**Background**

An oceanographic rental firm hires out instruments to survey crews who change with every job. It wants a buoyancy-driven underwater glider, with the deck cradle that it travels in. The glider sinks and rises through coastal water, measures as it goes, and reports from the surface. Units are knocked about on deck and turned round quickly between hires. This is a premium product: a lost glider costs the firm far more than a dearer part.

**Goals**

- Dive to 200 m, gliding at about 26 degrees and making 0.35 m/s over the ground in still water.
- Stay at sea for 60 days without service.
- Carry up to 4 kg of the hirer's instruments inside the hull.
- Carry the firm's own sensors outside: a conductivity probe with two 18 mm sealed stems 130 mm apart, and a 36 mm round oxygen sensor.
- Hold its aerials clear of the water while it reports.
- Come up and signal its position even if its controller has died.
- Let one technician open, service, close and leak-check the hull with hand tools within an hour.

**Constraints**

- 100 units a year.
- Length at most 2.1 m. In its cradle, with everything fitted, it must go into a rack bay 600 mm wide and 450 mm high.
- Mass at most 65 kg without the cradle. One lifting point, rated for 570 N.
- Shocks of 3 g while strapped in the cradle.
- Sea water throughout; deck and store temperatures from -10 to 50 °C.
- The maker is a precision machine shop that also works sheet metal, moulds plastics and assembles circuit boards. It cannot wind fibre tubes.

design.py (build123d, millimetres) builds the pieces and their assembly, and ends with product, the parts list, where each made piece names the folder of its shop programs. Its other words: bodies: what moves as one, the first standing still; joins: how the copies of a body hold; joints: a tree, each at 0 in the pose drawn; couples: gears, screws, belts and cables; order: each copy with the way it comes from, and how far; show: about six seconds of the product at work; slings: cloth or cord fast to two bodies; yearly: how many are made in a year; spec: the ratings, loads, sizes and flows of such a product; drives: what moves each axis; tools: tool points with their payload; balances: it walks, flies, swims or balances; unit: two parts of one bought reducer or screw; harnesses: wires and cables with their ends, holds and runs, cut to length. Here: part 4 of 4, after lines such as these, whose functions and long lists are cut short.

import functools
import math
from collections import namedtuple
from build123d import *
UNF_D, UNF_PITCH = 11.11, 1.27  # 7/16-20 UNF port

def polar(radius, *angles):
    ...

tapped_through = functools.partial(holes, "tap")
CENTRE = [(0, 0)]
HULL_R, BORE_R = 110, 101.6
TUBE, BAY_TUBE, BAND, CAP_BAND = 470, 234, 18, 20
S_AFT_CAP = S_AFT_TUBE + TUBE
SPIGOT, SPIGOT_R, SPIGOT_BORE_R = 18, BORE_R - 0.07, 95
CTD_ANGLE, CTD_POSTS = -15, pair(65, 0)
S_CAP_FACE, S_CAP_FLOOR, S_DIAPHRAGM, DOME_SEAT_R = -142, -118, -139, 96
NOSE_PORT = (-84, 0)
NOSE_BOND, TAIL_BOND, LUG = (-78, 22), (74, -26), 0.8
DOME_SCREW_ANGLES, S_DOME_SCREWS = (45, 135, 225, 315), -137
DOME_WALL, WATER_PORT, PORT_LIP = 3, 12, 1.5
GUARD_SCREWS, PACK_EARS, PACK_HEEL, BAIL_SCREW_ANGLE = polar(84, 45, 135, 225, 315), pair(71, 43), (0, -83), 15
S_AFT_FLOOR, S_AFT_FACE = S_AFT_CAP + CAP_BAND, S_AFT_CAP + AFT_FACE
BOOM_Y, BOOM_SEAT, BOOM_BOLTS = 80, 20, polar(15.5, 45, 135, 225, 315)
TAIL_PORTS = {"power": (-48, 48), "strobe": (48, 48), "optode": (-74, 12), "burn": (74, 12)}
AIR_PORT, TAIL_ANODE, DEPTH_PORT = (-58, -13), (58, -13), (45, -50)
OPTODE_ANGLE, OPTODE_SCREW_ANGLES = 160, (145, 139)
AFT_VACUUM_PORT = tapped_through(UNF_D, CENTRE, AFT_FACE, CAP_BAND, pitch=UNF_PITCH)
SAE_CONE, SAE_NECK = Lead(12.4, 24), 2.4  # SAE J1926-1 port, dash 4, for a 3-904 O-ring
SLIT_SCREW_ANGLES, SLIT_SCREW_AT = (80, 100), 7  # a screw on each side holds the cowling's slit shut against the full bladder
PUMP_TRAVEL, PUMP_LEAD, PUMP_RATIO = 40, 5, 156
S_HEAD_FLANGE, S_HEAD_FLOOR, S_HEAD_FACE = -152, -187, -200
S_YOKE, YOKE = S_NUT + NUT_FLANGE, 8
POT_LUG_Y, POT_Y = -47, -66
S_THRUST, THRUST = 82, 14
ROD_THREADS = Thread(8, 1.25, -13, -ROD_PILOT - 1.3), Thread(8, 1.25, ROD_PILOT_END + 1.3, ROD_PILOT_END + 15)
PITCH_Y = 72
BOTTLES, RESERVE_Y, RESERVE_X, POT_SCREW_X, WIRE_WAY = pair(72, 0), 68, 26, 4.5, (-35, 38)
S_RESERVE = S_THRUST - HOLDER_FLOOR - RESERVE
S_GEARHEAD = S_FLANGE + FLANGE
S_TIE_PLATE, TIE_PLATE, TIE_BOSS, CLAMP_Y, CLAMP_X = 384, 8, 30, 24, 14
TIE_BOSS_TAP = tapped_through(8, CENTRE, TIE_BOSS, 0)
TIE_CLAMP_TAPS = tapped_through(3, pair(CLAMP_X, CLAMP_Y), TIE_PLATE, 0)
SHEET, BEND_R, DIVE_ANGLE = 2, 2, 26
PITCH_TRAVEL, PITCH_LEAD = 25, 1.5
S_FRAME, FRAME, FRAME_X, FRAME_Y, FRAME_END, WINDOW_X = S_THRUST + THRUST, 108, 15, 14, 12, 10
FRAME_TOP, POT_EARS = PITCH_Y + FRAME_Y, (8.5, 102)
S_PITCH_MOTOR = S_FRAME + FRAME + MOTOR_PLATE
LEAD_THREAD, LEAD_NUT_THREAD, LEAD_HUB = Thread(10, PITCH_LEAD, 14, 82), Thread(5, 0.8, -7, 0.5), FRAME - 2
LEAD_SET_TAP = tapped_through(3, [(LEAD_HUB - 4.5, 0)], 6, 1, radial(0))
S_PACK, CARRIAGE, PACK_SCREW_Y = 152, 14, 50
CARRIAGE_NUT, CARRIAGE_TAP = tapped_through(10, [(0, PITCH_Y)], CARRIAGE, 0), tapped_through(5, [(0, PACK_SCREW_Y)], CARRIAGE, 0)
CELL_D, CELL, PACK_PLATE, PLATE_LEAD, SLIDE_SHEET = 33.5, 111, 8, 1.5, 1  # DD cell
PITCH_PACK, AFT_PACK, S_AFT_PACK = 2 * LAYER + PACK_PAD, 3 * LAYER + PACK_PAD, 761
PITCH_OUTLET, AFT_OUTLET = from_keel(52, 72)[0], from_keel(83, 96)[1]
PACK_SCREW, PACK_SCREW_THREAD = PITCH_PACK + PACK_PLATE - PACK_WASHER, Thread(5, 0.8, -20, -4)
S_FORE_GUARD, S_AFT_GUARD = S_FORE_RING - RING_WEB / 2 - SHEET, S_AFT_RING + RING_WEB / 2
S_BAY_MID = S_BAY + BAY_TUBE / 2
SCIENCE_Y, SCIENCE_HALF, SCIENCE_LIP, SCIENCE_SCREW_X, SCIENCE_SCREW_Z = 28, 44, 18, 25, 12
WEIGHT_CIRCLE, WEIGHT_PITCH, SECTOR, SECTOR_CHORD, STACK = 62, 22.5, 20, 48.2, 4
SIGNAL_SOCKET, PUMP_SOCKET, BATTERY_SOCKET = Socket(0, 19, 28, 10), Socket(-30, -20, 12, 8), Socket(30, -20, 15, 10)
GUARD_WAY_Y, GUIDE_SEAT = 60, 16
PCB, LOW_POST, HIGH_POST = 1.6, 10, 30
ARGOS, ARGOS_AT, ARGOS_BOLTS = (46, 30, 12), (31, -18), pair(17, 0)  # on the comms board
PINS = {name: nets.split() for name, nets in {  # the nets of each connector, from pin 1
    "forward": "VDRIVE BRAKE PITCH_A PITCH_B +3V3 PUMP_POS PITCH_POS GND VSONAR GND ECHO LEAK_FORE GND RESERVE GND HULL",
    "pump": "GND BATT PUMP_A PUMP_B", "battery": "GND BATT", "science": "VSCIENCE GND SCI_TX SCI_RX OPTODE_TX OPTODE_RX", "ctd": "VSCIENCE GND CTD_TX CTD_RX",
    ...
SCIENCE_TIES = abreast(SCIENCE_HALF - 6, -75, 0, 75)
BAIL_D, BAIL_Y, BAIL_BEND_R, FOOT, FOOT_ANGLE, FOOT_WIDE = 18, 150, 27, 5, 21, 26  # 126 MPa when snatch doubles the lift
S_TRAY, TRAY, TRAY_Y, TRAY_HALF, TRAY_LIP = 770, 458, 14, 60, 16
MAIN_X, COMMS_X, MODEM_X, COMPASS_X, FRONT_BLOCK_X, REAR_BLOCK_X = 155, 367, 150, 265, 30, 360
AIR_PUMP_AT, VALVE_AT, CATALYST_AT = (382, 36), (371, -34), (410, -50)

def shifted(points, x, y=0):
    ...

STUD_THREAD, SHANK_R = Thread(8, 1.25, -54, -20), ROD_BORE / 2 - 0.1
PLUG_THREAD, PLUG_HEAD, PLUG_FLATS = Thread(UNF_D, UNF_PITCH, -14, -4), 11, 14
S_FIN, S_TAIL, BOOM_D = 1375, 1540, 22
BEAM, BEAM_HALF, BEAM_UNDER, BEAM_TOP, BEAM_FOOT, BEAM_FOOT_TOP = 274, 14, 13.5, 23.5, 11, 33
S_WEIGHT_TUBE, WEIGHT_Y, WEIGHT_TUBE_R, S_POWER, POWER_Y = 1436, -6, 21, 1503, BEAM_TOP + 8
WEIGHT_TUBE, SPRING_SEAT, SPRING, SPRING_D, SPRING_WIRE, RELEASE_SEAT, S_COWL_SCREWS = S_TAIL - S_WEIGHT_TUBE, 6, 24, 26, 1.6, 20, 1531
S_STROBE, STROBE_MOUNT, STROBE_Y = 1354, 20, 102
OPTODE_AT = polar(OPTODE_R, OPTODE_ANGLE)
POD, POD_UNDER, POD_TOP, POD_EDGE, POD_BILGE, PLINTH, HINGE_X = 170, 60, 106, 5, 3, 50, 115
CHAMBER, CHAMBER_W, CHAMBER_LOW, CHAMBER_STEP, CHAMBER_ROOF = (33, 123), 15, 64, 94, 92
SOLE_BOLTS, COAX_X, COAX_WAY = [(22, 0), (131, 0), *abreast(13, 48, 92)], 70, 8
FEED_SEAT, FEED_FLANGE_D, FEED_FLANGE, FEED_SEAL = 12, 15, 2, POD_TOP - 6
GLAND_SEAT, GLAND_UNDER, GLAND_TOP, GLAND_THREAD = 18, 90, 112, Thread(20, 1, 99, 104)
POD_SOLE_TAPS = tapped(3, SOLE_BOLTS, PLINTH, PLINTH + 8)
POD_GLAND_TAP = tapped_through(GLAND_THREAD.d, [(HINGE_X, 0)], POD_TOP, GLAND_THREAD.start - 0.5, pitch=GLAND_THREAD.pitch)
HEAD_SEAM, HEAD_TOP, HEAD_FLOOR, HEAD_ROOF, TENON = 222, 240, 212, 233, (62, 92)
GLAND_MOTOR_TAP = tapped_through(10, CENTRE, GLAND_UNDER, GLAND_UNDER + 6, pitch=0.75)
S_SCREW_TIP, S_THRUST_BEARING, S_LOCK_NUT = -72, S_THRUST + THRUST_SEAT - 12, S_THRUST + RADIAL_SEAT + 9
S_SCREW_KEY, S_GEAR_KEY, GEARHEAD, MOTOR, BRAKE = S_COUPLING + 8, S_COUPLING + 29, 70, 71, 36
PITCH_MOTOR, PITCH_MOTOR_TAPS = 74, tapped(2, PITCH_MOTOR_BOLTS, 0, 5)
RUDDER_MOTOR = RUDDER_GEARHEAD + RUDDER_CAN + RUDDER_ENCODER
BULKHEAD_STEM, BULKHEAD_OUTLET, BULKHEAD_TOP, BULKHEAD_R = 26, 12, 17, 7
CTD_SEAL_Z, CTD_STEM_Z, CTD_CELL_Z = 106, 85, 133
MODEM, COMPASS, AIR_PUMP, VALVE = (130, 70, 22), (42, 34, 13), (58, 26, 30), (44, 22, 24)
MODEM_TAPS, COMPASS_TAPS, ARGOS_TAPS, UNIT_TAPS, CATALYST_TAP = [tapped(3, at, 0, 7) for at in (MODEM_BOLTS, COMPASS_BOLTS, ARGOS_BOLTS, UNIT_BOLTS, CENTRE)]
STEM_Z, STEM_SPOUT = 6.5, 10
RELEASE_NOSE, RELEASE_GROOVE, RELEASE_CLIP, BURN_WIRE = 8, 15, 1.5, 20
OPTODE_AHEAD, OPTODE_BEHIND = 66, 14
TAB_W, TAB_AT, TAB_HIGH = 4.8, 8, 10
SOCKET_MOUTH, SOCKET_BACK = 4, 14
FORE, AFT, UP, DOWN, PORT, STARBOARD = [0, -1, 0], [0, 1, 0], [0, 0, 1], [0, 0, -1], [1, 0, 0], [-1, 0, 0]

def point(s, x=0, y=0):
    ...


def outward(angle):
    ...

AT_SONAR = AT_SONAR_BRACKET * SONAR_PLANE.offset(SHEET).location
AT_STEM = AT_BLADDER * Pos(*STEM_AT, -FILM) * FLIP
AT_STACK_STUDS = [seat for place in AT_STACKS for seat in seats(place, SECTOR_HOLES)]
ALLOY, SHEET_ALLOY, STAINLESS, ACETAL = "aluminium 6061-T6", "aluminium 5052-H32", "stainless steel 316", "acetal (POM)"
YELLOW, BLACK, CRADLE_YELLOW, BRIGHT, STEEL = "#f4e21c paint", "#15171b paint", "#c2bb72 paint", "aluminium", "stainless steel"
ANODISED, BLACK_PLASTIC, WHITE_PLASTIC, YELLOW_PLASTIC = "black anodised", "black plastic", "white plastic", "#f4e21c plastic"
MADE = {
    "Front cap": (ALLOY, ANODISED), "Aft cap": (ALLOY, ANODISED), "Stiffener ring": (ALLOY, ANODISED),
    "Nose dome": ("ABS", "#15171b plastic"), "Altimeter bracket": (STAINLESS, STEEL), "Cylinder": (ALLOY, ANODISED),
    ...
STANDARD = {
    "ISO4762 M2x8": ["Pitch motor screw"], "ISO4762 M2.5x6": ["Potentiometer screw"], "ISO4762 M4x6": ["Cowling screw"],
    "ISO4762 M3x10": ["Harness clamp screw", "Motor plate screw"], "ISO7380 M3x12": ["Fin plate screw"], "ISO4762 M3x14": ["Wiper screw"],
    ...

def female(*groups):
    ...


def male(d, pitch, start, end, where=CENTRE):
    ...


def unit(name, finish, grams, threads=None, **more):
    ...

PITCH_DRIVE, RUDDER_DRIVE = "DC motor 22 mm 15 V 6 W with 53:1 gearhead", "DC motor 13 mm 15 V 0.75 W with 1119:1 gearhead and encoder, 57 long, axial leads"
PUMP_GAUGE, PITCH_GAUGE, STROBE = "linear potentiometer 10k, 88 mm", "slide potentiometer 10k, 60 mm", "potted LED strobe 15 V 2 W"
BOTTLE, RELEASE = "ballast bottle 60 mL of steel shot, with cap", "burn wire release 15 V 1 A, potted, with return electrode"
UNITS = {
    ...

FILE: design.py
    "Pitch motor": unit(PITCH_DRIVE, STEEL, 125, female(PITCH_MOTOR_TAPS)), "Pitch motor shaft": unit(PITCH_DRIVE, STEEL, 3),
    "Pitch potentiometer": unit(PITCH_GAUGE, "blue plastic", 14), "Pitch wiper": unit(PITCH_GAUGE, BLACK_PLASTIC, 0.5),
    "Rudder motor": unit(RUDDER_DRIVE, STEEL, 37, male(10, 0.75, 0, -4)), "Rudder motor shaft": unit(RUDDER_DRIVE, STEEL, 1.2),
    **{name: unit(f"coiled spring pin ISO 8750 {size}", STEEL, grams, material=STAINLESS)
       for name, size, grams in (("Rudder pin", "2x16", 0.3), ("Rod pin", "3x12", 0.5), ("Collar pin", "3x18", 0.7))},
    "Stock washer": unit("iglidur polymer thrust washer 6.2x11x1", WHITE_PLASTIC, 0.1, material=ACETAL),
    "Fin plate seal": unit("O-ring 64 x 1.5 NBR 70", "black rubber", 0.5, material="rubber NBR"),
    "Rod washer": unit("bronze thrust washer 12.2x18x1", "bronze", 1.2, material="phosphor bronze"),
    "Blanking screw": unit("nylon set screw M5 x 8", BLACK_PLASTIC, 0.2, male(5, 0.8, 0, -8), material="PA6"),
    "Optode insert": unit("knurled heat-set insert M4 x 8 for a 5.6 hole", STEEL, 1, female(tapped_through(4, CENTRE, 0, 8)), material=STAINLESS),
    "Pivot bush": unit("iglidur polymer bush 4x6x4", WHITE_PLASTIC, 0.1, material=ACETAL),
    "Pitch battery": unit("lithium battery pack 4S9P, 36 DD cells, 15 V 245 Ah, with protection diodes, fuses and thermistor", "blue plastic", 7700),
    "Aft battery": unit("lithium battery pack 4S10P, 40 DD cells and 2 dummies, 15 V 270 Ah, with protection diodes, fuses and thermistor", "blue plastic", 9000),
    "Emergency battery": unit("lithium battery pack, 3 C cells, 10.8 V 7 Ah, with protection fuse and thermistor", "blue plastic", 170),
    "Slide sheet": unit("self-adhesive etched PTFE slide sheet 1 mm", WHITE_PLASTIC, 180, flexible=True),
    "Ballast bottle": unit(BOTTLE, WHITE_PLASTIC, 280, male(20, 2.5, 2, 14)), "Bottle cap": unit(BOTTLE, WHITE_PLASTIC, 4, female(tapped_through(20, CENTRE, 0, 12, pitch=2.5))),
    "Altimeter": unit("potted altimeter 170 kHz, 100 m, 15 V 1 W, range as an analogue output of 0 to 5 volts", BLACK_PLASTIC, 180),
    "CTD probe": unit("Sea-Bird glider CTD probe 15 V 0.2 W", STEEL, 800, male(16, 1.5, BORE_R, CTD_STEM_Z, CTD_POSTS)),
    "Optode": unit("oxygen optode 36 mm, 15 V 0.1 W", BLACK_PLASTIC, 220),
    "Pressure transducer": unit("pressure transducer 30 bar, 5 V, 7/16-20 UNF", STEEL, 80, male(UNF_D, UNF_PITCH, -SAE_NECK, -12)),
    "Attitude sensor": unit("compass and attitude sensor 5 V 0.1 W", BLACK_PLASTIC, 20, female(COMPASS_TAPS)),
    "Satellite modem": unit("Iridium modem 15 V 4 W with GPS receiver", BRIGHT, 330, female(MODEM_TAPS)),
    "Argos transmitter": unit("potted Argos beacon 401.65 MHz 0.5 W, 7 to 16 V, with its own processor and 90 s timer, and a 3.3 V serial input", BLACK_PLASTIC, 30,
                              female(ARGOS_TAPS)),
    "Antenna": unit("antenna module 401, 900 and 1575/1626 MHz, potted for 30 bar", BLACK_PLASTIC, 55),
    "Aerial penetrator": unit("epoxy-filled penetrator 12 mm for three water-blocked coax leads, 30 bar", STEEL, 8),
    "Air pump": unit("diaphragm air pump 15 V 3 W with check valve", BLACK_PLASTIC, 70, female(UNIT_TAPS)),
    "Air valve": unit("3/2 solenoid air valve 15 V 1 W, venting when on, with pressure switch closing at full", "brass", 60, female(UNIT_TAPS)),
    "Catalyst": unit("gas recombination catalyst", "grey plastic", 15, female(CATALYST_TAP)),
    "Air union": unit("stainless bulkhead union 7/16-20 UNF for 4 mm hose", STEEL, 32, male(UNF_D, UNF_PITCH, -SAE_NECK, -BULKHEAD_STEM)),
    "Bladder stem": unit("weld-on elbow for 4 mm hose", BLACK_PLASTIC, 2, material="PVC"),
    "Bulkhead connector": unit("underwater bulkhead connector 7/16-20 UNF, four poles, with moulded plug", "black rubber", 35, male(UNF_D, UNF_PITCH, 0, -BULKHEAD_STEM)),
    "Burn wire holder": unit(RELEASE, BLACK_PLASTIC, 8), "Burn wire": unit(RELEASE, STEEL, 0.1),
    "Burn wire anchor": unit(RELEASE, BLACK_PLASTIC, 1, male(6, 1, SPRING_SEAT + SPRING, SPRING_SEAT + SPRING + 10)),
    "Release clip": unit("stainless E-clip 15 mm to DIN 6799", STEEL, 4, material=STAINLESS),
    "Power socket": unit("underwater socket, two poles, moulded", "black rubber", 25), "Power plug": unit("underwater shorting plug, two poles", "green plastic", 12),
    "Strobe": unit(STROBE, BLACK_PLASTIC, 30, male(5, 0.8, 0, -10)), "Strobe lens": unit(STROBE, "clear", 16),
    "Nose anode": unit("zinc anode 12.7 x 12.7 with stud", "zinc", 10, male(4, 0.7, 0, -6)), "Tail anode": unit("zinc anode 19.1 x 25.4 with stud", "zinc", 50, male(6, 1, 0, -8)),
    "Signal socket": unit("Micro-Fit 2x8 panel receptacle", BLACK_PLASTIC, 4, material="PA6"), "Power receptacle": unit("Mini-Fit 2x1 panel receptacle", WHITE_PLASTIC, 2, material="PA6"),
    "Battery receptacle": unit("Mega-Fit 2x1 panel receptacle", BLACK_PLASTIC, 3, material="PA6"),  # no other plug in the hull enters it
    "Bond tab": unit("tinned brass tab 4.8 x 0.8, angled, with M4 eye", STEEL, 0.7, material="brass C260"),
    "Grommet": unit("rubber grommet 17 x 22", "black rubber", 2, material="rubber"), "Leak board spacer": unit("nylon spacer 3.2 x 6 x 3", WHITE_PLASTIC, 0.1, material="PA6"),
    **{name: unit(f"hexagon spacer M3 x {high}, male and female", "brass", high / 5, male(3, 0.5, 0, -5) + female(tapped_through(3, CENTRE, high, high - 7)))
       for name, high in (("Low post", LOW_POST), ("High post", HIGH_POST))},
    "Strap liner": unit("self-adhesive EPDM foam strip 25 x 5", "black rubber", 5, material="foam"),
    "Edge trim": unit("EPDM edge trim for 3 mm sheet", "black rubber", 55, material="rubber EPDM"),
    "Star knob": unit("star knob 48 mm with M10 stainless bush", WHITE_PLASTIC, 35, female(tapped_through(10, CENTRE, 0, 22)))}
A4, GRADES = {"material": STAINLESS, "finish": STEEL}, {"ORING": {"material": "rubber NBR"}, "BEARING": {}, "INSERT": {}}
PIECES = {**{name: {"folder": name.lower().replace(" ", "_"), "material": material, "finish": finish} for name, (material, finish) in MADE.items()},
          **{name: {"bought": size, **GRADES.get(size.split()[0], A4)} for size, names in STANDARD.items() for name in names}, **UNITS}
for name, more in {"Pump rod": {"threads": male(*ROD_THREADS[0]) + male(*ROD_THREADS[1])}, "Carriage screw": {"threads": male(*PACK_SCREW_THREAD)},
                   "Rod stud": {"threads": male(*STUD_THREAD)}, "Tie plate": {"threads": female(TIE_BOSS_TAP, TIE_CLAMP_TAPS)},
                   "Lead screw": {"threads": male(*LEAD_THREAD) + male(*LEAD_NUT_THREAD) + female(LEAD_SET_TAP)}, "Carriage": {"threads": female(CARRIAGE_NUT, CARRIAGE_TAP)},
                   "Vacuum plug": {"threads": male(*PLUG_THREAD)}, "Aft cap": {"threads": female(AFT_VACUUM_PORT)},
                   "Rudder gland": {"threads": male(*GLAND_THREAD) + female(GLAND_MOTOR_TAP)}, "Fin base": {"threads": female(POD_GLAND_TAP, POD_SOLE_TAPS)},
                   "Cowling": {"flexible": True}, "Upper bladder skin": {"flexible": True}, "Lower bladder skin": {"flexible": True}}.items():
    PIECES[name].update(more)


def copies(name, last, first=1):
    return [f"{name}-{k}" for k in range(first, last + 1)]


def one(*names):
    return [f"{name}-1" for name in names]


def put(what, way, travel=40):
    return {"put": [what] if isinstance(what, str) else what, "from": way, "travel": travel}


def put_round(name, angles, first=1):
    return [put(f"{name}-{k}", outward(angle)) for k, angle in enumerate(angles, first)]


def group(name, *steps):
    return {"group": name, "steps": list(steps)}


def start(*names):
    return {"put": list(names)}


def ballast(first, last, inside, outside):
    """These stacks of weights go on their guard plate."""
    studs, weights = (2 * last, 2 * first - 1), copies("Sector weight", STACK * last, STACK * (first - 1) + 1)
    return [put(copies("Sector stud", *studs), inside), put(copies("Sector nut", *studs), outside), *[put(name, inside, 100) for name in weights],
            put(copies("Sector nut", *[k + len(AT_STACK_STUDS) for k in studs]), inside)]


SONAR_BEAM = list(Plane(AT_SONAR).z_dir)
BAIL_ANGLES = (90 + BAIL_SCREW_ANGLE, 90 - BAIL_SCREW_ANGLE, 90 - BAIL_SCREW_ANGLE, 90 + BAIL_SCREW_ANGLE)
FORWARD_UNIT = [
    start("Front cap-1"), put("Port seal-1", FORE), put(one("Bulkhead connector", "Nose anode", "Cylinder"), FORE, 70), put("Hull seal-1", AFT),
    put(copies("Leak board spacer", 2), AFT, 150), put("Leak board-1", AFT, 150), put(["Bond screw-1", *copies("Leak board screw", 2)], AFT, 150),
    put(copies("Pump rod", 4), AFT, 150),
    group("ram", start("Ball screw-1", "Ball nut-1"), put("Piston-1", FORE, 100),
          group("yoke", start("Yoke-1"), put(copies("Yoke bush", 2), AFT)), put("@yoke", AFT, 130), put(copies("Yoke screw", 4), AFT),
          put(one("Pump potentiometer", "Pump wiper"), DOWN), put("Wiper screw-1", AFT)),
    put("@ram", AFT, 240), put("Diaphragm-1", FORE), put("Retainer-1", FORE), put("Retainer screw-1", FORE), put("Pump head-1", FORE),
    put(copies("Head screw", 12), FORE), put(one("Thrust bearing shaft ring", "Thrust bearing housing ring"), AFT, 70),
    group("thrust plate", start("Thrust plate-1"), put("Bearing housing-1", FORE, 90), put(copies("Housing screw", 4), AFT),
          group("pitch drive", start("Pitch frame-1"), put("Carriage-1", DOWN),
                group("pitch screw", start("Pitch motor-1", "Pitch motor shaft-1"), put("Pitch motor plate-1", FORE), put(copies("Pitch motor screw", 3), FORE),
                      put("Lead screw-1", FORE), put("Hub set screw-1", STARBOARD)),
                put("@pitch screw", AFT, 130), put(copies("Motor plate screw", 4), AFT), put(one("Pitch bearing inner", "Pitch bearing outer"), FORE),
                put("Pitch bearing nut-1", FORE), put(one("Pitch potentiometer", "Pitch wiper"), UP), put(copies("Potentiometer screw", 2), UP)),
          put("@pitch drive", AFT), put(copies("Frame screw", 4), FORE), put(copies("Ballast bottle", 2), FORE),
          group("reserve", start("Emergency holder-1"), put(copies("Holder insert", 2), AFT), put("Emergency battery-1", FORE)), put("@reserve", FORE),
          put(copies("Plate screw", 4, 3) + copies("Bottle cap", 2), AFT)),
    put("@thrust plate", AFT, 130), put(copies("Pump rod washer", 4), AFT), put(copies("Pump rod nut", 4) + copies("Plate screw", 2), AFT),
    put(one("Screw bearing inner", "Screw bearing outer"), AFT, 70), put("Lock nut-1", AFT, 60),
    {"put": ["Screw key-1"], "path": [[-4, 0, 0], [0, 50, 0]]}, put("Coupling-1", AFT, 50),
    group("pump motor", start(*one("Pump gearhead", "Pump gear carrier", "Pump motor", "Pump rotor", "Pump brake")), put("Gearhead key-1", STARBOARD),
          put("Motor flange-1", FORE), put(copies("Gearhead screw", 4), FORE)),
    put("@pump motor", AFT), put(copies("Flange screw", 2) + copies("Tie bar stud", 2), AFT), put(copies("Tie bar", 2), AFT), put("Tie plate-1", AFT),
    put(["Harness clamp-1", *copies("Tie plate screw", 2)], AFT), put(copies("Harness clamp screw", 2), AFT),
    group("fore tube", start("Hull tube-1"), {"put": ["Slide sheet-1"], "path": [[0, 0, 10], [0, 370, 0]]}), put("@fore tube", AFT, 440),
    group("pitch pack", start("Pitch front plate-1"), put(copies("Pitch spacer", 4), AFT), put(copies("Pitch pack screw", 4), FORE),
          put("Carriage washer-1", AFT), put("Carriage screw-1", AFT, 260), put("Pitch battery-1", AFT, 240), put("Pitch rear plate-1", AFT),
          put(copies("Pitch pack screw", 8, 5), AFT)),
    put("@pitch pack", AFT, 340)]
PAYLOAD_BAY = group(
    "bay", start("Bay tube-1"), group("probe", start("CTD probe-1"), put(copies("Probe seal", 2), outward(CTD_ANGLE + 180))), put("@probe", outward(CTD_ANGLE)),
    put(copies("Saddle washer", 2), outward(CTD_ANGLE + 180)), put(copies("Probe nut", 2), outward(CTD_ANGLE + 180)),
    group("fore ring", start("Stiffener ring-1"), put("Hull seal-2", FORE), put("Hull seal-3", AFT), *put_round("Blanking screw", (180, 0))), put("@fore ring", FORE),
    group("aft ring", start("Stiffener ring-2"), put("Hull seal-4", FORE), put("Hull seal-5", AFT)), put("@aft ring", AFT),
    group("science", start("Science tray-1"), put(copies("Small clinch nut", 2), AFT), put(copies("Small clinch nut", 4, 3), FORE), put(copies("Small clinch nut", 8, 5), DOWN),
          put(copies("Low post", 4), UP), put("Science board-1", UP), put(copies("Board screw", 4), UP),
          group("fore guard", start("Fore guard plate-1"), put(one("Signal socket", "Power receptacle", "Battery receptacle"), FORE), *ballast(1, 2, AFT, FORE)),
          put("@fore guard", FORE, 100), put(copies("Science tray screw", 2), FORE), put("Guide tube-1", AFT)),
    put("@science", FORE, 300), put("Bond tab-1", FORE), put(copies("Guard screw", 4), FORE),
    group("aft guard", start("Aft guard plate-1"), put("Grommet-1", AFT), *ballast(3, 3, FORE, AFT)),
    put("@aft guard", AFT, 130), put(copies("Guard screw", 8, 5) + copies("Science tray screw", 4, 3), AFT), put("Heel stud-1", AFT), put("Heel post-1", AFT))
AFT_BATTERY = group(
    "aft pack", start("Aft pack plate-1"), put(copies("Aft spacer", 4), AFT), put(copies("Aft pack screw", 4), FORE), put("Aft battery-1", AFT, 350),
    put("Aft pack plate-2", AFT), put(copies("Aft pack screw", 8, 5), AFT))
TIE_ROD = group(
    "tie rod", start("Tie rod-1"), put("Rod collar-1", FORE, 400), put("Front rod block-1", FORE, 400), put("Rod collar-2", AFT, 120),
    put("Rear rod block-1", AFT, 110), put("Tray bracket-1", AFT), put("Rod washer-1", AFT), put("Rod stud-1", FORE), put("Rod head-1", AFT),
    put(copies("Rod pin", 2) + copies("Collar pin", 2), STARBOARD))
CHASSIS = group(
    "chassis", start("Tray-1"), put(copies("Clinch nut", 6), UP), put(copies("Small clinch nut", 20, 9), DOWN), put(one("Satellite modem", "Attitude sensor"), UP),
    put(copies("Unit screw", 6), DOWN), TIE_ROD, put("@tie rod", DOWN), put(copies("Block screw", 6), DOWN), put(copies("Tray screw", 4), UP))
FIN = group(
    "fin", start("Fin base-1"),
    group("gland", start("Rudder gland-1"), put("Gland seal-1", DOWN)), put("@gland", UP),
    group("rudder drive", start("Rudder motor-1", "Rudder motor shaft-1"), put("Rudder stock-1", UP), put("Stock set screw-1", AFT), put("Stock seal-1", UP)),
    put("@rudder drive", DOWN, 90), put("Stock washer-1", UP), put("Stock clip-1", AFT),
    put("Rudder-1", UP, 100), put("Rudder pin-1", PORT), put("Rudder pivot-1", UP), put("Pivot bush-1", UP),
    group("penetrator", start("Aerial penetrator-1"), put("Penetrator seal-1", DOWN)), put("@penetrator", UP),
    put("Mast-1", UP), put(copies("Mast screw", 2), PORT), put("Antenna tray-1", UP), put("Antenna-1", UP), put("Radome-1", UP),
    put("Fin plate seal-1", DOWN), put("Fin plate-1", DOWN), put(copies("Fin plate screw", 6), DOWN))
AFT_UNIT = group(
    "aft unit", start("Aft cap-1"), put(["Hull seal-6", *copies("Leak board spacer", 4, 3)], FORE, 50), put(copies("Port seal", 5, 2), AFT),
    group("union", start("Air union-1"), put("Fitting seal-1", FORE)), put("@union", AFT), put(["Tail anode-1", *copies("Bulkhead connector", 5, 2)], AFT),
    group("transducer", start("Pressure transducer-1"), put("Fitting seal-2", AFT)), put("@transducer", FORE, 60), put("Leak board-2", FORE, 60),
    put(["Bond screw-2", *copies("Leak board screw", 4, 3)], FORE, 50), CHASSIS, put("@chassis", FORE, 60), put(copies("Bracket screw", 2), FORE),
    put(one("Air pump", "Air valve", "Catalyst"), DOWN, 130), put(copies("Unit screw", 11, 7), UP, 100),
    group("comms", start("Comms board-1"), put("Argos transmitter-1", UP), put(copies("Argos screw", 2), DOWN)),
    put(copies("High post", 8) + copies("Low post", 8, 5), UP), put("@comms", UP), put(copies("Board screw", 8, 5), UP),
    put("Main board-1", UP), put(copies("Board screw", 16, 9), UP),
    group("boom", start("Boom-1"), put("Boom seal-1", FORE), put("Boom seal-2", AFT)), put("@boom", AFT), put(copies("Boom screw", 4), AFT),
    put("Strobe mount-1", AFT, 60), put("Strobe set screw-1", DOWN), put(one("Strobe", "Strobe lens"), UP),
    FIN, put("@fin", AFT),
    group("beam", start("Tail beam-1"), put("Weight tube-1", DOWN), put(copies("Weight tube screw", 2), UP), put("Power socket-1", UP),
          put(copies("Power socket screw", 2), UP)),
    put("@beam", DOWN, 150), put(copies("Beam screw", 2), AFT), put(copies("Fin foot screw", 2), DOWN),
    group("hanger", start("Bladder hanger-1"), put(copies("Clinch nut", 8, 7), UP)), put("@hanger", DOWN, 90), put(copies("Hanger screw", 2), AFT),
    group("bladder", start("Upper bladder skin-1"), put("Bladder stem-1", UP), put("Lower bladder skin-1", DOWN)), put("@bladder", DOWN, 90),
    put(copies("Bladder washer", 3), DOWN), put(copies("Bladder screw", 3), DOWN), put("Hull tube-2", FORE, 830))
ORDER = [
    *FORWARD_UNIT, PAYLOAD_BAY, put("@bay", AFT), put(copies("Pack post", 2), AFT), AFT_BATTERY, put("@aft pack", AFT), put(copies("Pack washer", 2), AFT),
    put(copies("Pack bolt", 2), AFT, 60), AFT_UNIT, put("@aft unit", AFT, 830),
    put("Port seal-6", AFT), put("Vacuum plug-1", AFT),
    group("drop weight", start("Drop weight-1"), put(one("Burn wire anchor", "Burn wire", "Burn wire holder"), FORE), put("Weight spring-1", FORE)),
    put("@drop weight", AFT, 130), put("Release clip-1", PORT),
    put("Cowling-1", AFT, 350), *put_round("Cowling screw", (0, 180)), *put_round("Cowling front screw", SLIT_SCREW_ANGLES), put("Power plug-1", AFT),
    group("optode bracket", start("Optode bracket-1"), put("Optode insert-1", outward(OPTODE_ANGLE))), put("@optode bracket", outward(OPTODE_ANGLE)),
    *put_round("Optode bracket screw", OPTODE_SCREW_ANGLES), put("Optode-1", FORE), put("Optode set screw-1", outward(OPTODE_ANGLE)),
    group("altimeter bracket", start("Altimeter bracket-1"), put(copies("Clinch nut", 12, 9), [-v for v in SONAR_BEAM], 15)), put("@altimeter bracket", FORE),
    put(copies("Altimeter bracket screw", 2), FORE), put("Altimeter-1", SONAR_BEAM), put(copies("Altimeter screw", 4), SONAR_BEAM),
    put("Nose dome-1", FORE, 150), *put_round("Dome screw", DOME_SCREW_ANGLES),
    put("Wing rail-1", STARBOARD), put("Rail bush-1", STARBOARD), put(copies("Rail screw", 2), STARBOARD), put("Wing-1", STARBOARD),
    put("Port wing rail-1", PORT), put("Rail bush-2", PORT), put(copies("Rail screw", 4, 3), PORT), put("Wing-2", PORT), put(copies("Wing screw", 6), UP),
    group("bail", start("Lifting bail-1"), put(copies("Bail foot", 2), DOWN)), put("@bail", UP), *put_round("Bail screw", BAIL_ANGLES),
    group("cradle", start("Cradle channel-1"), put(copies("Sleeper", 2), DOWN), put(copies("Strap block", 2) + copies("Edge trim", 2), UP), put(copies("Strap stud", 2), UP)),
    put("@cradle", DOWN), group("strap", start("Strap-1"), put("Strap liner-1", DOWN)), put("@strap", UP, 230), put(one("Star knob", "Wing nut"), UP)]


# ---------------------------------------------------------------- wiring
# Rails: BATT 15 V, 12 A, from the two main packs; VBUS, which is BATT behind fuse and switch, for the pump; VDRIVE 15 V, 4 A, from VBUS, for
# brake, pitch and rudder; VAUX, through one diode from VDRIVE and through another, at 10 V and 2 A, from the emergency pack, which so feeds no
# drive; +5V, 1 A, from VAUX; +3V3, 0.6 A, made on each board. Altimeter, science bay, optode, modem and strobe have a fuse and a high-side
# switch each on VAUX. VSAFE, with its own diodes from both supplies, feeds the burn wire, its timer and (VBEACON, 0.5 A) the Argos beacon, which
# sends by itself. The timer also lights the strobe and fills the bladder. Pulling the plug at the tail stops all.
# HULL, the bonding of rings and caps, touches no rail.
# Forward and Bay harnesses: pump motor (transistor bridge with shunt amplifier, limited to 7 A), pump brake (low-side switch), pitch motor (DRV8871, 1 A),
#   both potentiometers, altimeter (divider and clamp) and forward leak board (controller inputs), science board (serial port).
# Starboard tail: strobe and burn wire (high-side switches), air pump (low-side switch), pressure transducer (controller input).
# Port tail: power plug (key detector), air valve (low-side switch) with its pressure switch, aft leak board, optode (science board).
# The fin's base has no leak sensor of its own: it is open through the boom to the aft one
# Rudder lead: rudder motor (DRV8871, 47 mA at a stall) and its encoder (controller timer). Aerial, Argos, modem and compass leads: comms board.
# The leads to the main board's forward sockets lie in loops, and are plugged with the aft hull standing 150 mm off the bay.
def socket(board, ref, **more):
    return {"board": f"{board} board-1", "ref": ref, **more}


def end(copy, by, where, out, **more):
    return {"on": copy, "by": by, "at": point(*where), "out": out, **more}


def inner_port(number, port):
    return end(f"Bulkhead connector-{number}", "lead", (S_AFT_FACE - BULKHEAD_STEM, *TAIL_PORTS[port]), FORE)

def outer_port(number, port):
    return end(f"Bulkhead connector-{number}", "mould", (S_AFT_FACE + BULKHEAD_TOP, *TAIL_PORTS[port]), AFT)


def side_port(number, s, port, angle):
    return end(f"Bulkhead connector-{number}", "mould", (s, *shifted(polar(BULKHEAD_R, angle), *port)[0]), outward(angle))


def lug(screw, where, out, axis):
    return end(screw, "ring M4", where, out, row=axis)


def tie(copy, *where):
    return {"tie": copy, "at": point(*where), "along": AFT}


def stuck(by, copy, *where):
    return {"by": by, "on": copy, "at": point(*where), "along": AFT}


def run(*via, **more):
    return {"via": [point(*step) if isinstance(step, tuple) else step for step in via], **more}


COLOURS = {"GND": "black", "+5V": "orange", "+3V3": "orange", "HULL": "green", **dict.fromkeys("VAUX VDRIVE VBEACON BATT RESERVE VSONAR VSCIENCE VOPTODE VMODEM".split(), "red")}
AMPS = {"BATT": 6, "PUMP_A": 6, "PUMP_B": 6, "VAUX": 1, "VMODEM": 1, "GND": 1, "RESERVE": 1, "BURN": 1, "PITCH_A": 0.5, "PITCH_B": 0.5,
        "VDRIVE": 0.4, "BRAKE": 0.4, "AIR_PUMP": 0.3, "VBEACON": 0.3}


def wire(net, first, second, size="AWG24 PTFE"):
    colour = COLOURS.get(net) or ("white", "blue", "yellow", "green", "violet", "grey", "brown")[int(first.split(".")[1]) % 7]
    return [f"{net}>LEAK" if second == "leak.1" else net, first, second, f"{size} {colour}", 6 if size.startswith(("AWG16", "AWG18")) else AMPS.get(net, 0.1)]


def fan(plug, nets, size="AWG24 PTFE", **ends):
    """The plug's pins in turn, so many to each end."""
    others = [f"{name}.{pin + 1}" for name, count in ends.items() for pin in range(count)]
    return [wire(net, f"{plug}.{pin}", other, size) for pin, (net, other) in enumerate(zip(nets, others), 1)]


def link(name, after, first, second, via, nets=(), size="AWG24 PTFE", holds=(), **cable):
    """A harness of one run: a cable, or loose wires."""
    content = {"cables": [{"from": "a", "to": "b", **cable}]} if cable else {"wires": fan("a", nets, size, b=len(nets))}
    return {"name": name, "after": after, "ends": {"a": first, "b": second}, "holds": dict(holds),
            "runs": [run("a", *via, "b", **({} if cable else {"cover": "twisted"}))], **content}


def guard_socket(copy, by, place, **more):
    return end(copy, by, (S_FORE_GUARD - SOCKET_MOUTH, place.x, place.y), FORE, row=STARBOARD, **more)


def guard_back(copy, place):
    return end(copy, "lead", (S_FORE_GUARD + SOCKET_BACK, place.x, place.y), AFT, row=STARBOARD)


S_BRAKE, LIP_X, LIP_Y = S_GEARHEAD + GEARHEAD + MOTOR, TRAY_HALF - 1, TRAY_Y + TRAY_LIP + 2.7
S_AIR_PUMP, S_VALVE, S_MODEM_END = S_TRAY + AIR_PUMP_AT[0], S_TRAY + VALVE_AT[0], S_TRAY + MODEM_X + MODEM[0] / 2
S_ARGOS, ARGOS_TOP = S_TRAY + COMMS_X + ARGOS_AT[0], TRAY_Y + SHEET + LOW_POST + PCB + ARGOS[2]
WET_CABLE, HOSE, COAX = {"kind": "underwater cable", "d": 4, "amps": 1}, {"kind": "PU hose 4x2.5", "d": 4}, {"kind": "coax", "d": 1.4}
HARNESSES = [
    {"name": "Forward", "after": "Harness clamp-1",
     "ends": {"signal": guard_socket("Signal socket-1", "Micro-Fit 2x8", SIGNAL_SOCKET, fitted_in_place=True),
              "power": guard_socket("Power receptacle-1", "Mini-Fit 2x1", PUMP_SOCKET, fitted_in_place=True),
              "altimeter": end("Bulkhead connector-1", "lead", (S_CAP_FACE + BULKHEAD_STEM, *NOSE_PORT), AFT), "leak": socket("Leak", "J1", after="Leak board-1"),
              "cap_bond": lug("Bond screw-1", (S_CAP_FLOOR, *NOSE_BOND), UP, AFT),
              "ring_bond": end("Bond tab-1", "spade 4.8", (S_FORE_GUARD - TAB_HIGH, -GUARD_SCREWS[0][0], GUARD_SCREWS[0][1] - TAB_AT), FORE, row=STARBOARD),
              "reserve": end("Emergency battery-1", "JST XH 2", (S_RESERVE, -RESERVE_X, RESERVE_Y), FORE, row=STARBOARD),
              "pump_pot": end("Pump potentiometer-1", "solder", (S_THRUST - 16, -9, POT_Y), PORT, row=UP, pitch=3),
              "pitch_pot": end("Pitch potentiometer-1", "solder", (S_FRAME + 20, -6, FRAME_TOP + 6), PORT, row=AFT, pitch=3),
              "pitch": end("Pitch motor-1", "solder", (S_PITCH_MOTOR + PITCH_MOTOR, 0, PITCH_Y), AFT, row=STARBOARD, pitch=8),
              "pump": end("Pump motor-1", "solder", (S_BRAKE - 8, 0, 17.5), UP, row=AFT, pitch=5),
              "brake": end("Pump brake-1", "solder", (S_BRAKE + 5, 0, 20), UP, row=AFT, pitch=4)},
     "holds": {"bilge": tie("Pump rod-2", -75, -50, -57.1), "cap": tie("Pump rod-3", -50, -44.3, 45.3), "rod": tie("Pump rod-3", 45, -44.1, 45.2),
               "bell": stuck("tape", "Bearing housing-1", 122, -26.3, 23.7), "bar": tie("Tie bar-2", 195, -28, 7.4), "last": tie("Tie bar-2", 340, -28, 7.9),
               "motor": tie("Pitch motor-1", 262, -8.5, 80.5), "frame": stuck("tape", "Pitch frame-1", 190, -12.5, 87), "front": stuck("tape", "Pitch frame-1", 128, -12.5, 87),
               "clamp": {"by": "Harness clamp-1", "at": point(S_TIE_PLATE + TIE_PLATE + 5, 0, CLAMP_Y), "along": AFT},
               "fork": {"at": point(434, -42, 52), "along": PORT}},
     "runs": [run("altimeter", 100, (-90, -70, 15), "cap", 97, "rod", 86, (S_THRUST + THRUST / 2, *WIRE_WAY), "bell", 80, (160, -28, 24), "bar", 147, "last"),
              run("leak", 70, (-98, -30, -78), (-88, -46, -61), "bilge", 135, (-56, -62, -35), (-72, -56, 25), "cap"), run("reserve", 74, (-3, -34, 58), "rod"),
              run("pump_pot", 145, (S_THRUST + THRUST / 2, -27, -61), (106, -42, -25), (106, -40, 15), "bell"),
              run("pitch_pot", 95, (112, -22, 82), (104, -24, 45), "bell"),
              run("pitch", 50, (294, -6, 80), "motor", 74, (212, -11, 87), "frame", 63, "front", 95, (108, -20, 78), (103, -22, 45), "bell"),
              run("cap_bond", 95, (-104, -68, 52), "cap"), run("fork", 65, (428, -60, 64), "ring_bond"),
              run("pump", 75, (300, -14, 30), "last"), run("brake", 65, (312, -12, 29), "last"),
              run("last", 70, (368, -12, 20), "clamp", 75, (424, -8, 36), "fork", cover="white spiral"),
              run("fork", 100, (438, -56, 36), (440, -20, 19), "signal"), run("fork", 115, (432, -66, 25), (438, -40, -16), "power")],
     "wires": [*fan("signal", PINS["forward"][:4], brake=2, pitch=2), *fan("power", PINS["pump"][2:], "AWG18 PTFE", pump=2),
               *[wire(PINS["forward"][pin - 1], f"signal.{pin}", other) for pin, other in enumerate(
                   "pitch_pot.1 pump_pot.2 pitch_pot.2 pitch_pot.3 altimeter.1 altimeter.2 altimeter.3 leak.1 leak.2 reserve.1 reserve.2".split(), 5)],
               wire("+3V3", "pitch_pot.1", "pump_pot.1"), wire("GND", "pitch_pot.3", "pump_pot.3"), wire("HULL", "cap_bond.1", "ring_bond.1")]},
    link("Pitch battery lead", "@pitch pack", end("Pitch battery-1", "lead", (S_PACK + PACK_PLATE + PITCH_PACK, *PITCH_OUTLET), AFT),
         guard_socket("Battery receptacle-1", "Mega-Fit 2x1", BATTERY_SOCKET),
         (190, (418, -46, -30), (430, -25, -66), (433, 15, -62), (438, 29, -30)), PINS["battery"], "AWG16 silicone"),
    {"name": "Bay", "after": "@fore guard",
     "ends": {"forward": socket("Main", "J1", fitted_in_place=True), "power": socket("Main", "J2"), "host": socket("Main", "J4"), "science": socket("Science", "J1"),
              "signal": guard_back("Signal socket-1", SIGNAL_SOCKET), "pump": guard_back("Power receptacle-1", PUMP_SOCKET),
              "battery": guard_back("Battery receptacle-1", BATTERY_SOCKET), "bond": lug("Guard screw-5", (S_AFT_GUARD + SHEET, *GUARD_SCREWS[0]), PORT, AFT)},
     "holds": {**{f"{name}{k}": tie("Science tray-1", S_BAY_MID + x, side * (SCIENCE_HALF + 3.5), SCIENCE_Y + 1)
                  for name, side in (("port", -1), ("starboard", 1)) for k, (x, _) in enumerate(SCIENCE_TIES[::2], 1)},
               "gather": {"at": point(S_AFT_GUARD - 12, 0, GUARD_WAY_Y), "along": AFT}, "fork": {"at": point(S_AFT_GUARD + 12, 0, GUARD_WAY_Y), "along": AFT}},
     "runs": [run("signal", 75, (504, -24, 19), "port1", 77, "port2", 77, "port3", 80, (702, -26, 52), "gather", cover="sleeve"),
              run("pump", 130, (502, -5, -22), (508, 38, 0), "starboard1"), run("science", 80, (672, 0, 72), "gather"),
              run("battery", 75, (506, 42, 0), "starboard1", 77, "starboard2", 77, "starboard3", 80, (702, 26, 52), "gather", cover="sleeve"),
              run("gather", 24, "fork", cover="white spiral"), run("fork", 260, (768, -6, 64), (835, -6, 62), (858, -28, 68), (832, -44, 82), (795, -42, 86), "forward", cover="white spiral"),
              run("fork", 260, (768, 3, 62), (835, 6, 60), (858, 18, 70), (832, 20, 88), (795, 19, 92), "power", cover="white spiral"),
              run("fork", 260, (768, 0, 80), (835, 4, 78), (860, -6, 84), (832, -14, 92), (795, -10, 90), "host", cover="white spiral"), run("fork", 65, (760, 22, 62), "bond")],
     "wires": [*fan("forward", PINS["forward"], signal=15, bond=1), *fan("power", PINS["pump"], "AWG18 PTFE", battery=2, pump=2), *fan("host", PINS["science"], science=6)]},
    link("CTD lead", "@science", socket("Science", "J2"), end("CTD probe-1", "lead", (S_BAY_MID + CTD_POSTS[1][0], *polar(CTD_STEM_Z, CTD_ANGLE)[0]), outward(CTD_ANGLE + 180)),
         (85, (628, 39, 62), "tray", 125, (562, 56, 36), (548, 60, -6)), PINS["ctd"],
         holds={"tray": stuck("tape", "Science tray-1", S_BAY_MID - 18, SCIENCE_HALF - 5, SCIENCE_Y + 3.4)}),
    link("Aft battery lead", "@aft pack", end("Aft battery-1", "lead", (S_AFT_PACK + PACK_PLATE, *AFT_OUTLET), FORE), socket("Main", "J3"),
         (320, (748, 66, 14), (750, 56, 42), (775, 60, 60), (825, 62, 60), (842, 48, 70), (815, 38, 86)), PINS["battery"], "AWG18 silicone"),
    {"name": "Starboard tail", "after": "Main board-1",
     "ends": {"board": socket("Main", "J5"), "strobe": inner_port(3, "strobe"), "burn": inner_port(5, "burn"),
              "depth": end("Pressure transducer-1", "lead", (S_AFT_FLOOR - 42, *DEPTH_PORT), FORE), "bond": lug("Bond screw-2", (S_AFT_FLOOR, *TAIL_BOND), UP, FORE),
              "pump": end("Air pump-1", "lead", (S_AIR_PUMP + AIR_PUMP[0] / 2, AIR_PUMP_AT[1], TRAY_Y - AIR_PUMP[2] / 2), AFT)},
     "holds": {"first": tie("Tray-1", 1110, LIP_X, LIP_Y), "last": tie("Tray-1", 1170, LIP_X, LIP_Y)},
     "runs": [run("board", 85, (1080, 48, 70), "first", 62, "last", cover="sleeve"), run("last", 60, "strobe"), run("last", 65, (1195, 68, 26), "burn"),
              run("last", 120, (1186, 68, 22), (1172, 60, -30), "depth"), run("last", 80, (1192, 66, 20), (1194, 54, 0), "pump"),
              run("last", 95, (1198, 80, 16), (1216, 84, 0), "bond")],
     "wires": fan("board", PINS["starboard"], strobe=2, burn=2, depth=3, pump=2, bond=1)},
    {"name": "Port tail", "after": "Main board-1",
     "ends": {"board": socket("Main", "J6"), "key": inner_port(2, "power"), "optode": inner_port(4, "optode"), "leak": {"board": "Leak board-2", "ref": "J1"},
              "valve": end("Air valve-1", "lead", (S_VALVE + VALVE[0] / 2, VALVE_AT[1], 0), AFT)},
     "holds": {"first": tie("Tray-1", 1110, -LIP_X, LIP_Y), "last": tie("Tray-1", 1170, -LIP_X, LIP_Y),
               "cap": {**stuck("tape", "Aft cap-1", 1205, 1 - SPIGOT_BORE_R, -8), "along": DOWN}},
     "runs": [run("board", 85, (1080, -48, 70), "first", 62, "last", cover="sleeve"), run("last", 60, "key"), run("last", 65, (1195, -68, 26), "optode"),
              run("last", 80, (1195, -74, 24), "cap", 125, (1204, -72, -50), (1202, -25, -72), "leak"), run("last", 105, (1196, -65, 20), (1197, -48, 2), "valve")],
     "wires": fan("board", PINS["port"], key=2, optode=4, leak=2, valve=4)},
    link("Rudder lead", "@fin", socket("Main", "J8", fitted_in_place=True),
         end("Rudder motor-1", "lead", (S_FIN + HINGE_X, 0, GLAND_UNDER - RUDDER_MOTOR), DOWN, row=STARBOARD),
         (135, (1062, -14, 78), (1100, -45, 52), "tray", 140, (1175, -40, 58), "mouth", 290, (S_FIN + 30, 0, BOOM_Y - 4), (S_FIN + 75, 0, 60),
          (S_FIN + 102, 0, 52), (S_FIN + 104, 0, 35), (S_FIN + 109, 0, 29)), PINS["rudder"], "AWG26 PTFE",
         holds={"tray": tie("Tray-1", 1130, 2.6 - LIP_X, LIP_Y - 5.5), "mouth": stuck("glue", "Boom-1", S_AFT_FACE - 10, -3.8, BOOM_Y - 3.8)}),
    {"name": "Mast leads", "after": "Antenna tray-1",
     "ends": {"aerials": end("Antenna-1", "solder", (S_FIN + COAX_X, 0, HEAD_FLOOR), DOWN),
              "base": end("Aerial penetrator-1", "lead", (S_FIN + COAX_X, 0, POD_TOP + FEED_FLANGE), UP)},
     "runs": [run("aerials", 145, (S_FIN + 84, 0, 186), (S_FIN + 63, 0, 160), (S_FIN + 84, 0, 134), "base")],
     "cables": 3 * [{**COAX, "from": "aerials", "to": "base"}]},
    {"name": "Aerial leads", "after": "@fin",
     "ends": {"aerials": end("Aerial penetrator-1", "lead", (S_FIN + COAX_X, 0, CHAMBER_ROOF + 2), DOWN),
              "argos": end("Argos transmitter-1", "U.FL", (S_ARGOS + 10, ARGOS_AT[1], ARGOS_TOP), UP, exit=AFT, keyed="coloured sleeve"),
              **{name: socket("Comms", ref, exit=STARBOARD, keyed="coloured sleeve") for name, ref in (("radio", "J4"), ("satellite", "J6"))}},
     "holds": {"mouth": stuck("glue", "Boom-1", S_AFT_FACE - 10, 3.8, BOOM_Y - 3.8)},
     "runs": [run("aerials", 222, (S_FIN + COAX_X - 14, 0, BOOM_Y - 2), "mouth"), run("mouth", 105, (1190, 24, 42), "radio"),
              run("mouth", 80, "argos"), run("mouth", 120, (1195, 42, 44), "satellite")],
     "cables": [{**COAX, "from": "aerials", "to": name} for name in ("radio", "argos", "satellite")]},
    link("Ribbon", "Main board-1", socket("Main", "J7", exit=AFT), socket("Comms", "J1", exit=FORE), (76,), kind="ribbon 20-way", amps=0.5),
    link("Modem lead", "@comms", socket("Comms", "J2"), end("Satellite modem-1", "Micro-Fit 2x2", (S_MODEM_END, -26, 28), AFT, row=STARBOARD), (95,), PINS["modem"]),
    link("Modem aerial lead", "@comms", socket("Comms", "J7", exit=PORT), end("Satellite modem-1", "SMA", (S_MODEM_END, 26, 28), AFT), (110,), **COAX),
    link("Compass lead", "@comms", socket("Comms", "J3"), end("Attitude sensor-1", "lead", (S_TRAY + COMPASS_X - 10, 0, TRAY_Y + SHEET + COMPASS[2]), UP),
         (65, (1045, -4, 38)), PINS["compass"], "AWG26 PTFE"),
    link("Argos lead", "@comms", socket("Comms", "J5"), end("Argos transmitter-1", "lead", (S_ARGOS - 14, ARGOS_AT[1] - 8, ARGOS_TOP), UP, row=STARBOARD),
         (50,), PINS["argos"], "AWG26 PTFE"),
    link("Pump hose", "Air pump-1", end("Air pump-1", "fitting", (S_AIR_PUMP - 18, AIR_PUMP_AT[1], TRAY_Y - AIR_PUMP[2]), DOWN),
         end("Air valve-1", "fitting", (S_VALVE - 10, VALVE_AT[1], TRAY_Y - VALVE[2]), DOWN), (115, (1131, 0, -48)), **HOSE),
    link("Valve hose", "Air pump-1", end("Air valve-1", "fitting", (S_VALVE + 12, VALVE_AT[1], TRAY_Y - VALVE[2]), DOWN),
         end("Air union-1", "fitting", (S_AFT_FACE - BULKHEAD_STEM, *AIR_PORT), FORE), (100, (1178, -44, -38)), **HOSE),
    link("Bladder hose", "@bladder", end("Air union-1", "fitting", (S_AFT_FACE + 14, *AIR_PORT), AFT),
         {"on": "Bladder stem-1", "by": "fitting", "at": list((AT_STEM * Pos(-STEM_SPOUT, 0, STEM_Z)).position), "out": FORE}, (51,), **HOSE),
    link("Altimeter cable", "Altimeter-1", {"on": "Altimeter-1", "by": "mould", "at": list(AT_SONAR.position), "out": [-v for v in SONAR_BEAM]},
         side_port(1, S_CAP_FACE - BULKHEAD_OUTLET, NOSE_PORT, 90), (85, (-222, -22, 36), "head", 95, (-170, -58, 46), (-162, -80, 34)),
         holds={"head": stuck("tape", "Pump head-1", -192, -39.7, 39.7)}, **WET_CABLE),
    link("Optode cable", "Optode-1", end("Optode-1", "mould", (S_AFT_CAP + CAP_BAND / 2 + OPTODE_BEHIND, *OPTODE_AT[0]), AFT),
         side_port(4, S_AFT_FACE + BULKHEAD_OUTLET, TAIL_PORTS["optode"], 135), (69, (1260, -102, 37)), **WET_CABLE),
    link("Strobe cable", "Strobe-1", end("Strobe-1", "mould", (S_STROBE - 15, 0, STROBE_Y + 4), FORE), outer_port(3, "strobe"),
         (40, "boom", 90, (1284, 26, 72)), holds={"boom": tie("Boom-1", 1304, 2, 92.9)}, **WET_CABLE),
    link("Power cable", "Power socket-1", end("Power socket-1", "mould", (S_POWER + 13, -13, POWER_Y - 3), PORT), outer_port(2, "power"),
         (98, (1496, -31, 27), (1466, -19, 27), "foot", 61, "aft", 51, "fore", 85),
         holds={"foot": stuck("tape", "Tail beam-1", 1440, -11, BEAM_TOP + 2),
                **{name: tie("Tail beam-1", s, -11, BEAM_TOP + 2) for name, s in (("aft", 1380), ("fore", 1330))}}, **WET_CABLE),
    link("Burn wire cable", "Release clip-1", end("Burn wire holder-1", "mould", (S_WEIGHT_TUBE - RELEASE_NOSE, 0, WEIGHT_Y), FORE), outer_port(5, "burn"),
         (77, (1398, 14, 2), "aft", 30, "fore", 100), holds={name: tie("Tail beam-1", s, BEAM_HALF + 2, BEAM_TOP - 5) for name, s in (("aft", 1365), ("fore", 1335))},
         **WET_CABLE)]

product = {
    "name": "Ocean glider",
    "yearly": 100,
    "pieces": PIECES,
    "bodies": {
        "hull": [],
        "piston": [*one("Piston", "Retainer", "Retainer screw", "Ball nut", "Yoke", "Pump wiper", "Wiper screw"), *copies("Yoke screw", 4), *copies("Yoke bush", 2)],
        "pump screw": one("Ball screw", "Thrust bearing shaft ring", "Screw bearing inner", "Lock nut", "Coupling", "Pump gear carrier", "Screw key", "Gearhead key"),
        "pump rotor": one("Pump rotor"),
        "pitch pack": [*one("Carriage", "Carriage washer", "Carriage screw", "Pitch wiper", "Pitch front plate", "Pitch battery", "Pitch rear plate"),
                       *copies("Pitch spacer", 4), *copies("Pitch pack screw", 8)],
        "pitch screw": one("Lead screw", "Hub set screw", "Pitch motor shaft", "Pitch bearing inner", "Pitch bearing nut"),
        # The stock is gauged 5 mm off the motor's face and its set screw tightened on the flat, so that the clip takes the sea's thrust.
        "rudder": one("Rudder", "Rudder stock", "Rudder pin", "Rudder pivot", "Stock set screw", "Stock seal", "Stock clip", "Rudder motor shaft")},
    "joins": [
        ["Yoke bush-1", "Yoke-1", "press"], ["Yoke bush-2", "Yoke-1", "press"], ["Screw bearing outer-1", "Bearing housing-1", "press"],
        ["Pitch bearing outer-1", "Pitch frame-1", "press"], ["Slide sheet-1", "Hull tube-1", "glue"], ["Strap liner-1", "Strap-1", "glue"],
        # The hull's O-rings are stretched into their grooves
        *[[seal, seat, "press"] for seal, seat in zip(copies("Hull seal", 6), ("Front cap-1", *sorted(2 * copies("Stiffener ring", 2)), "Aft cap-1"))],
        *[[f"Strap stud-{k}", f"Strap block-{k}", "glue"] for k in (1, 2)], ["Pitch wiper-1", "Carriage-1", "glue"],
        ["Pitch battery-1", "Pitch front plate-1", "glue"], ["Aft battery-1", "Aft pack plate-1", "glue"], ["Emergency battery-1", "Emergency holder-1", "glue"],
        *[[socket, "Fore guard plate-1", "snap"] for socket in one("Signal socket", "Power receptacle", "Battery receptacle")],
        *[[name, "Tray-1", "press"] for name in copies("Clinch nut", 6) + copies("Small clinch nut", 20, 9)],
        *[[name, "Science tray-1", "press"] for name in copies("Small clinch nut", 8)], *[[name, "Bladder hanger-1", "press"] for name in copies("Clinch nut", 8, 7)],
        *[[name, "Altimeter bracket-1", "press"] for name in copies("Clinch nut", 12, 9)],
        # The inserts are knurled and melted in
        *[[name, "Emergency holder-1", "press"] for name in copies("Holder insert", 2)],
        ["Optode insert-1", "Optode bracket-1", "press"],
        *[[pin, "Tie rod-1", "press"] for pin in copies("Rod pin", 2) + copies("Collar pin", 2)],
        *[["Burn wire-1", bush, "glue"] for bush in one("Burn wire holder", "Burn wire anchor")], ["Release clip-1", "Burn wire holder-1", "snap"],
        ["Rudder pin-1", "Rudder stock-1", "press"],
        ["Rudder pivot-1", "Rudder-1", "press"],
        ["Antenna tray-1", "Mast-1", "glue"], ["Antenna-1", "Antenna tray-1", "glue"], ["Radome-1", "Antenna tray-1", "glue"],
        ["Power plug-1", "Power socket-1", "press"],  # its rubber grips, and a hand pulls it to switch off
        ["Upper bladder skin-1", "Lower bladder skin-1", "weld"], ["Bladder stem-1", "Upper bladder skin-1", "weld"],
        *[[foot, "Lifting bail-1", "weld"] for foot in copies("Bail foot", 2)], *[[name, "Cradle channel-1", "weld"] for name in copies("Sleeper", 2)],
        *[[name, "Sleeper-1", "weld"] for name in copies("Strap block", 2)], *[[name, "Cradle channel-1", "glue"] for name in copies("Edge trim", 2)]],
    "joints": [
        {"name": "pump", "type": "slide", "on": "hull", "moves": "piston", "at": point(S_YOKE), "axis": FORE, "range": [-PUMP_TRAVEL, PUMP_TRAVEL]},
        {"name": "pump screw", "type": "hinge", "on": "hull", "moves": "pump screw", "at": point(S_LOCK_NUT), "axis": AFT},
        {"name": "pump rotor", "type": "hinge", "on": "hull", "moves": "pump rotor", "at": point(S_GEARHEAD + GEARHEAD), "axis": AFT},
        {"name": "pitch", "type": "slide", "on": "hull", "moves": "pitch pack", "at": point(S_PACK, 0, PITCH_Y), "axis": FORE, "range": [-PITCH_TRAVEL, PITCH_TRAVEL]},
        {"name": "pitch screw", "type": "hinge", "on": "hull", "moves": "pitch screw", "at": point(S_FRAME, 0, PITCH_Y), "axis": AFT},
        {"name": "rudder", "type": "hinge", "on": "hull", "moves": "rudder", "at": point(S_FIN + HINGE_X, 0, GLAND_TOP), "axis": UP, "range": [-25, 25]}],
    "couples": [
        {"follows": "pump screw", "drive": "pump", "ratio": 360 / PUMP_LEAD, "between": ["Ball screw-1", "Ball nut-1"], "unit": True},
        {"follows": "pump rotor", "drive": "pump screw", "ratio": PUMP_RATIO, "between": ["Pump rotor-1", "Pump gear carrier-1"], "unit": True},
        {"follows": "pitch screw", "drive": "pitch", "ratio": 360 / PITCH_LEAD, "between": ["Lead screw-1", "Carriage-1"]}],
    "slings": [["Diaphragm-1", "hull", "piston"]],  # a rolling diaphragm, clamped to both; it never comes taut
    "drives": [
        {"joint": "pump", "by": ["Pump motor-1", "Pump rotor-1"], "rated": 12700, "peak": 15800, "speed": 3.8, "brake": True},
        {"joint": "pitch", "by": ["Pitch motor-1", "Pitch motor shaft-1"], "rated": 150, "peak": 400, "speed": 3},
        {"joint": "rudder", "by": ["Rudder motor-1", "Rudder motor shaft-1"], "rated": 0.2, "peak": 0.35, "speed": 30}],
    "tools": [{"on": "Science tray-1", "at": point(S_BAY_MID, 0, SCIENCE_Y), "payload_kg": 4}],
    "balances": True,  # it swims
    "harnesses": HARNESSES,
    "order": ORDER,
    "show": [{"move": {"pump": -PUMP_TRAVEL, "pitch": PITCH_TRAVEL, "rudder": 25}, "seconds": 1.5}, {"move": {"rudder": -25}, "seconds": 1},
             {"move": {"pump": PUMP_TRAVEL, "pitch": -PITCH_TRAVEL, "rudder": 25}, "seconds": 2.5}, {"move": {"pump": 0, "pitch": 0, "rudder": 0}, "seconds": 1.5}],
    "spec": {"grams": 57700 + 3500,  # the vehicle, and the cradle as estimated
             "volts": 15,
             "loads": [{"on": "Lifting bail-1", "newtons": 570, "way": UP, "at": point(S_BAY_MID, 0, BAIL_Y)}, {"joint": "pump", "newtons": 12700}],
             "flows": [{"of": "water", "in": point(S_HEAD_FACE - 8), "out": point(S_HEAD_FLOOR + 0.5), "bore": WATER_PORT - 1}]}}
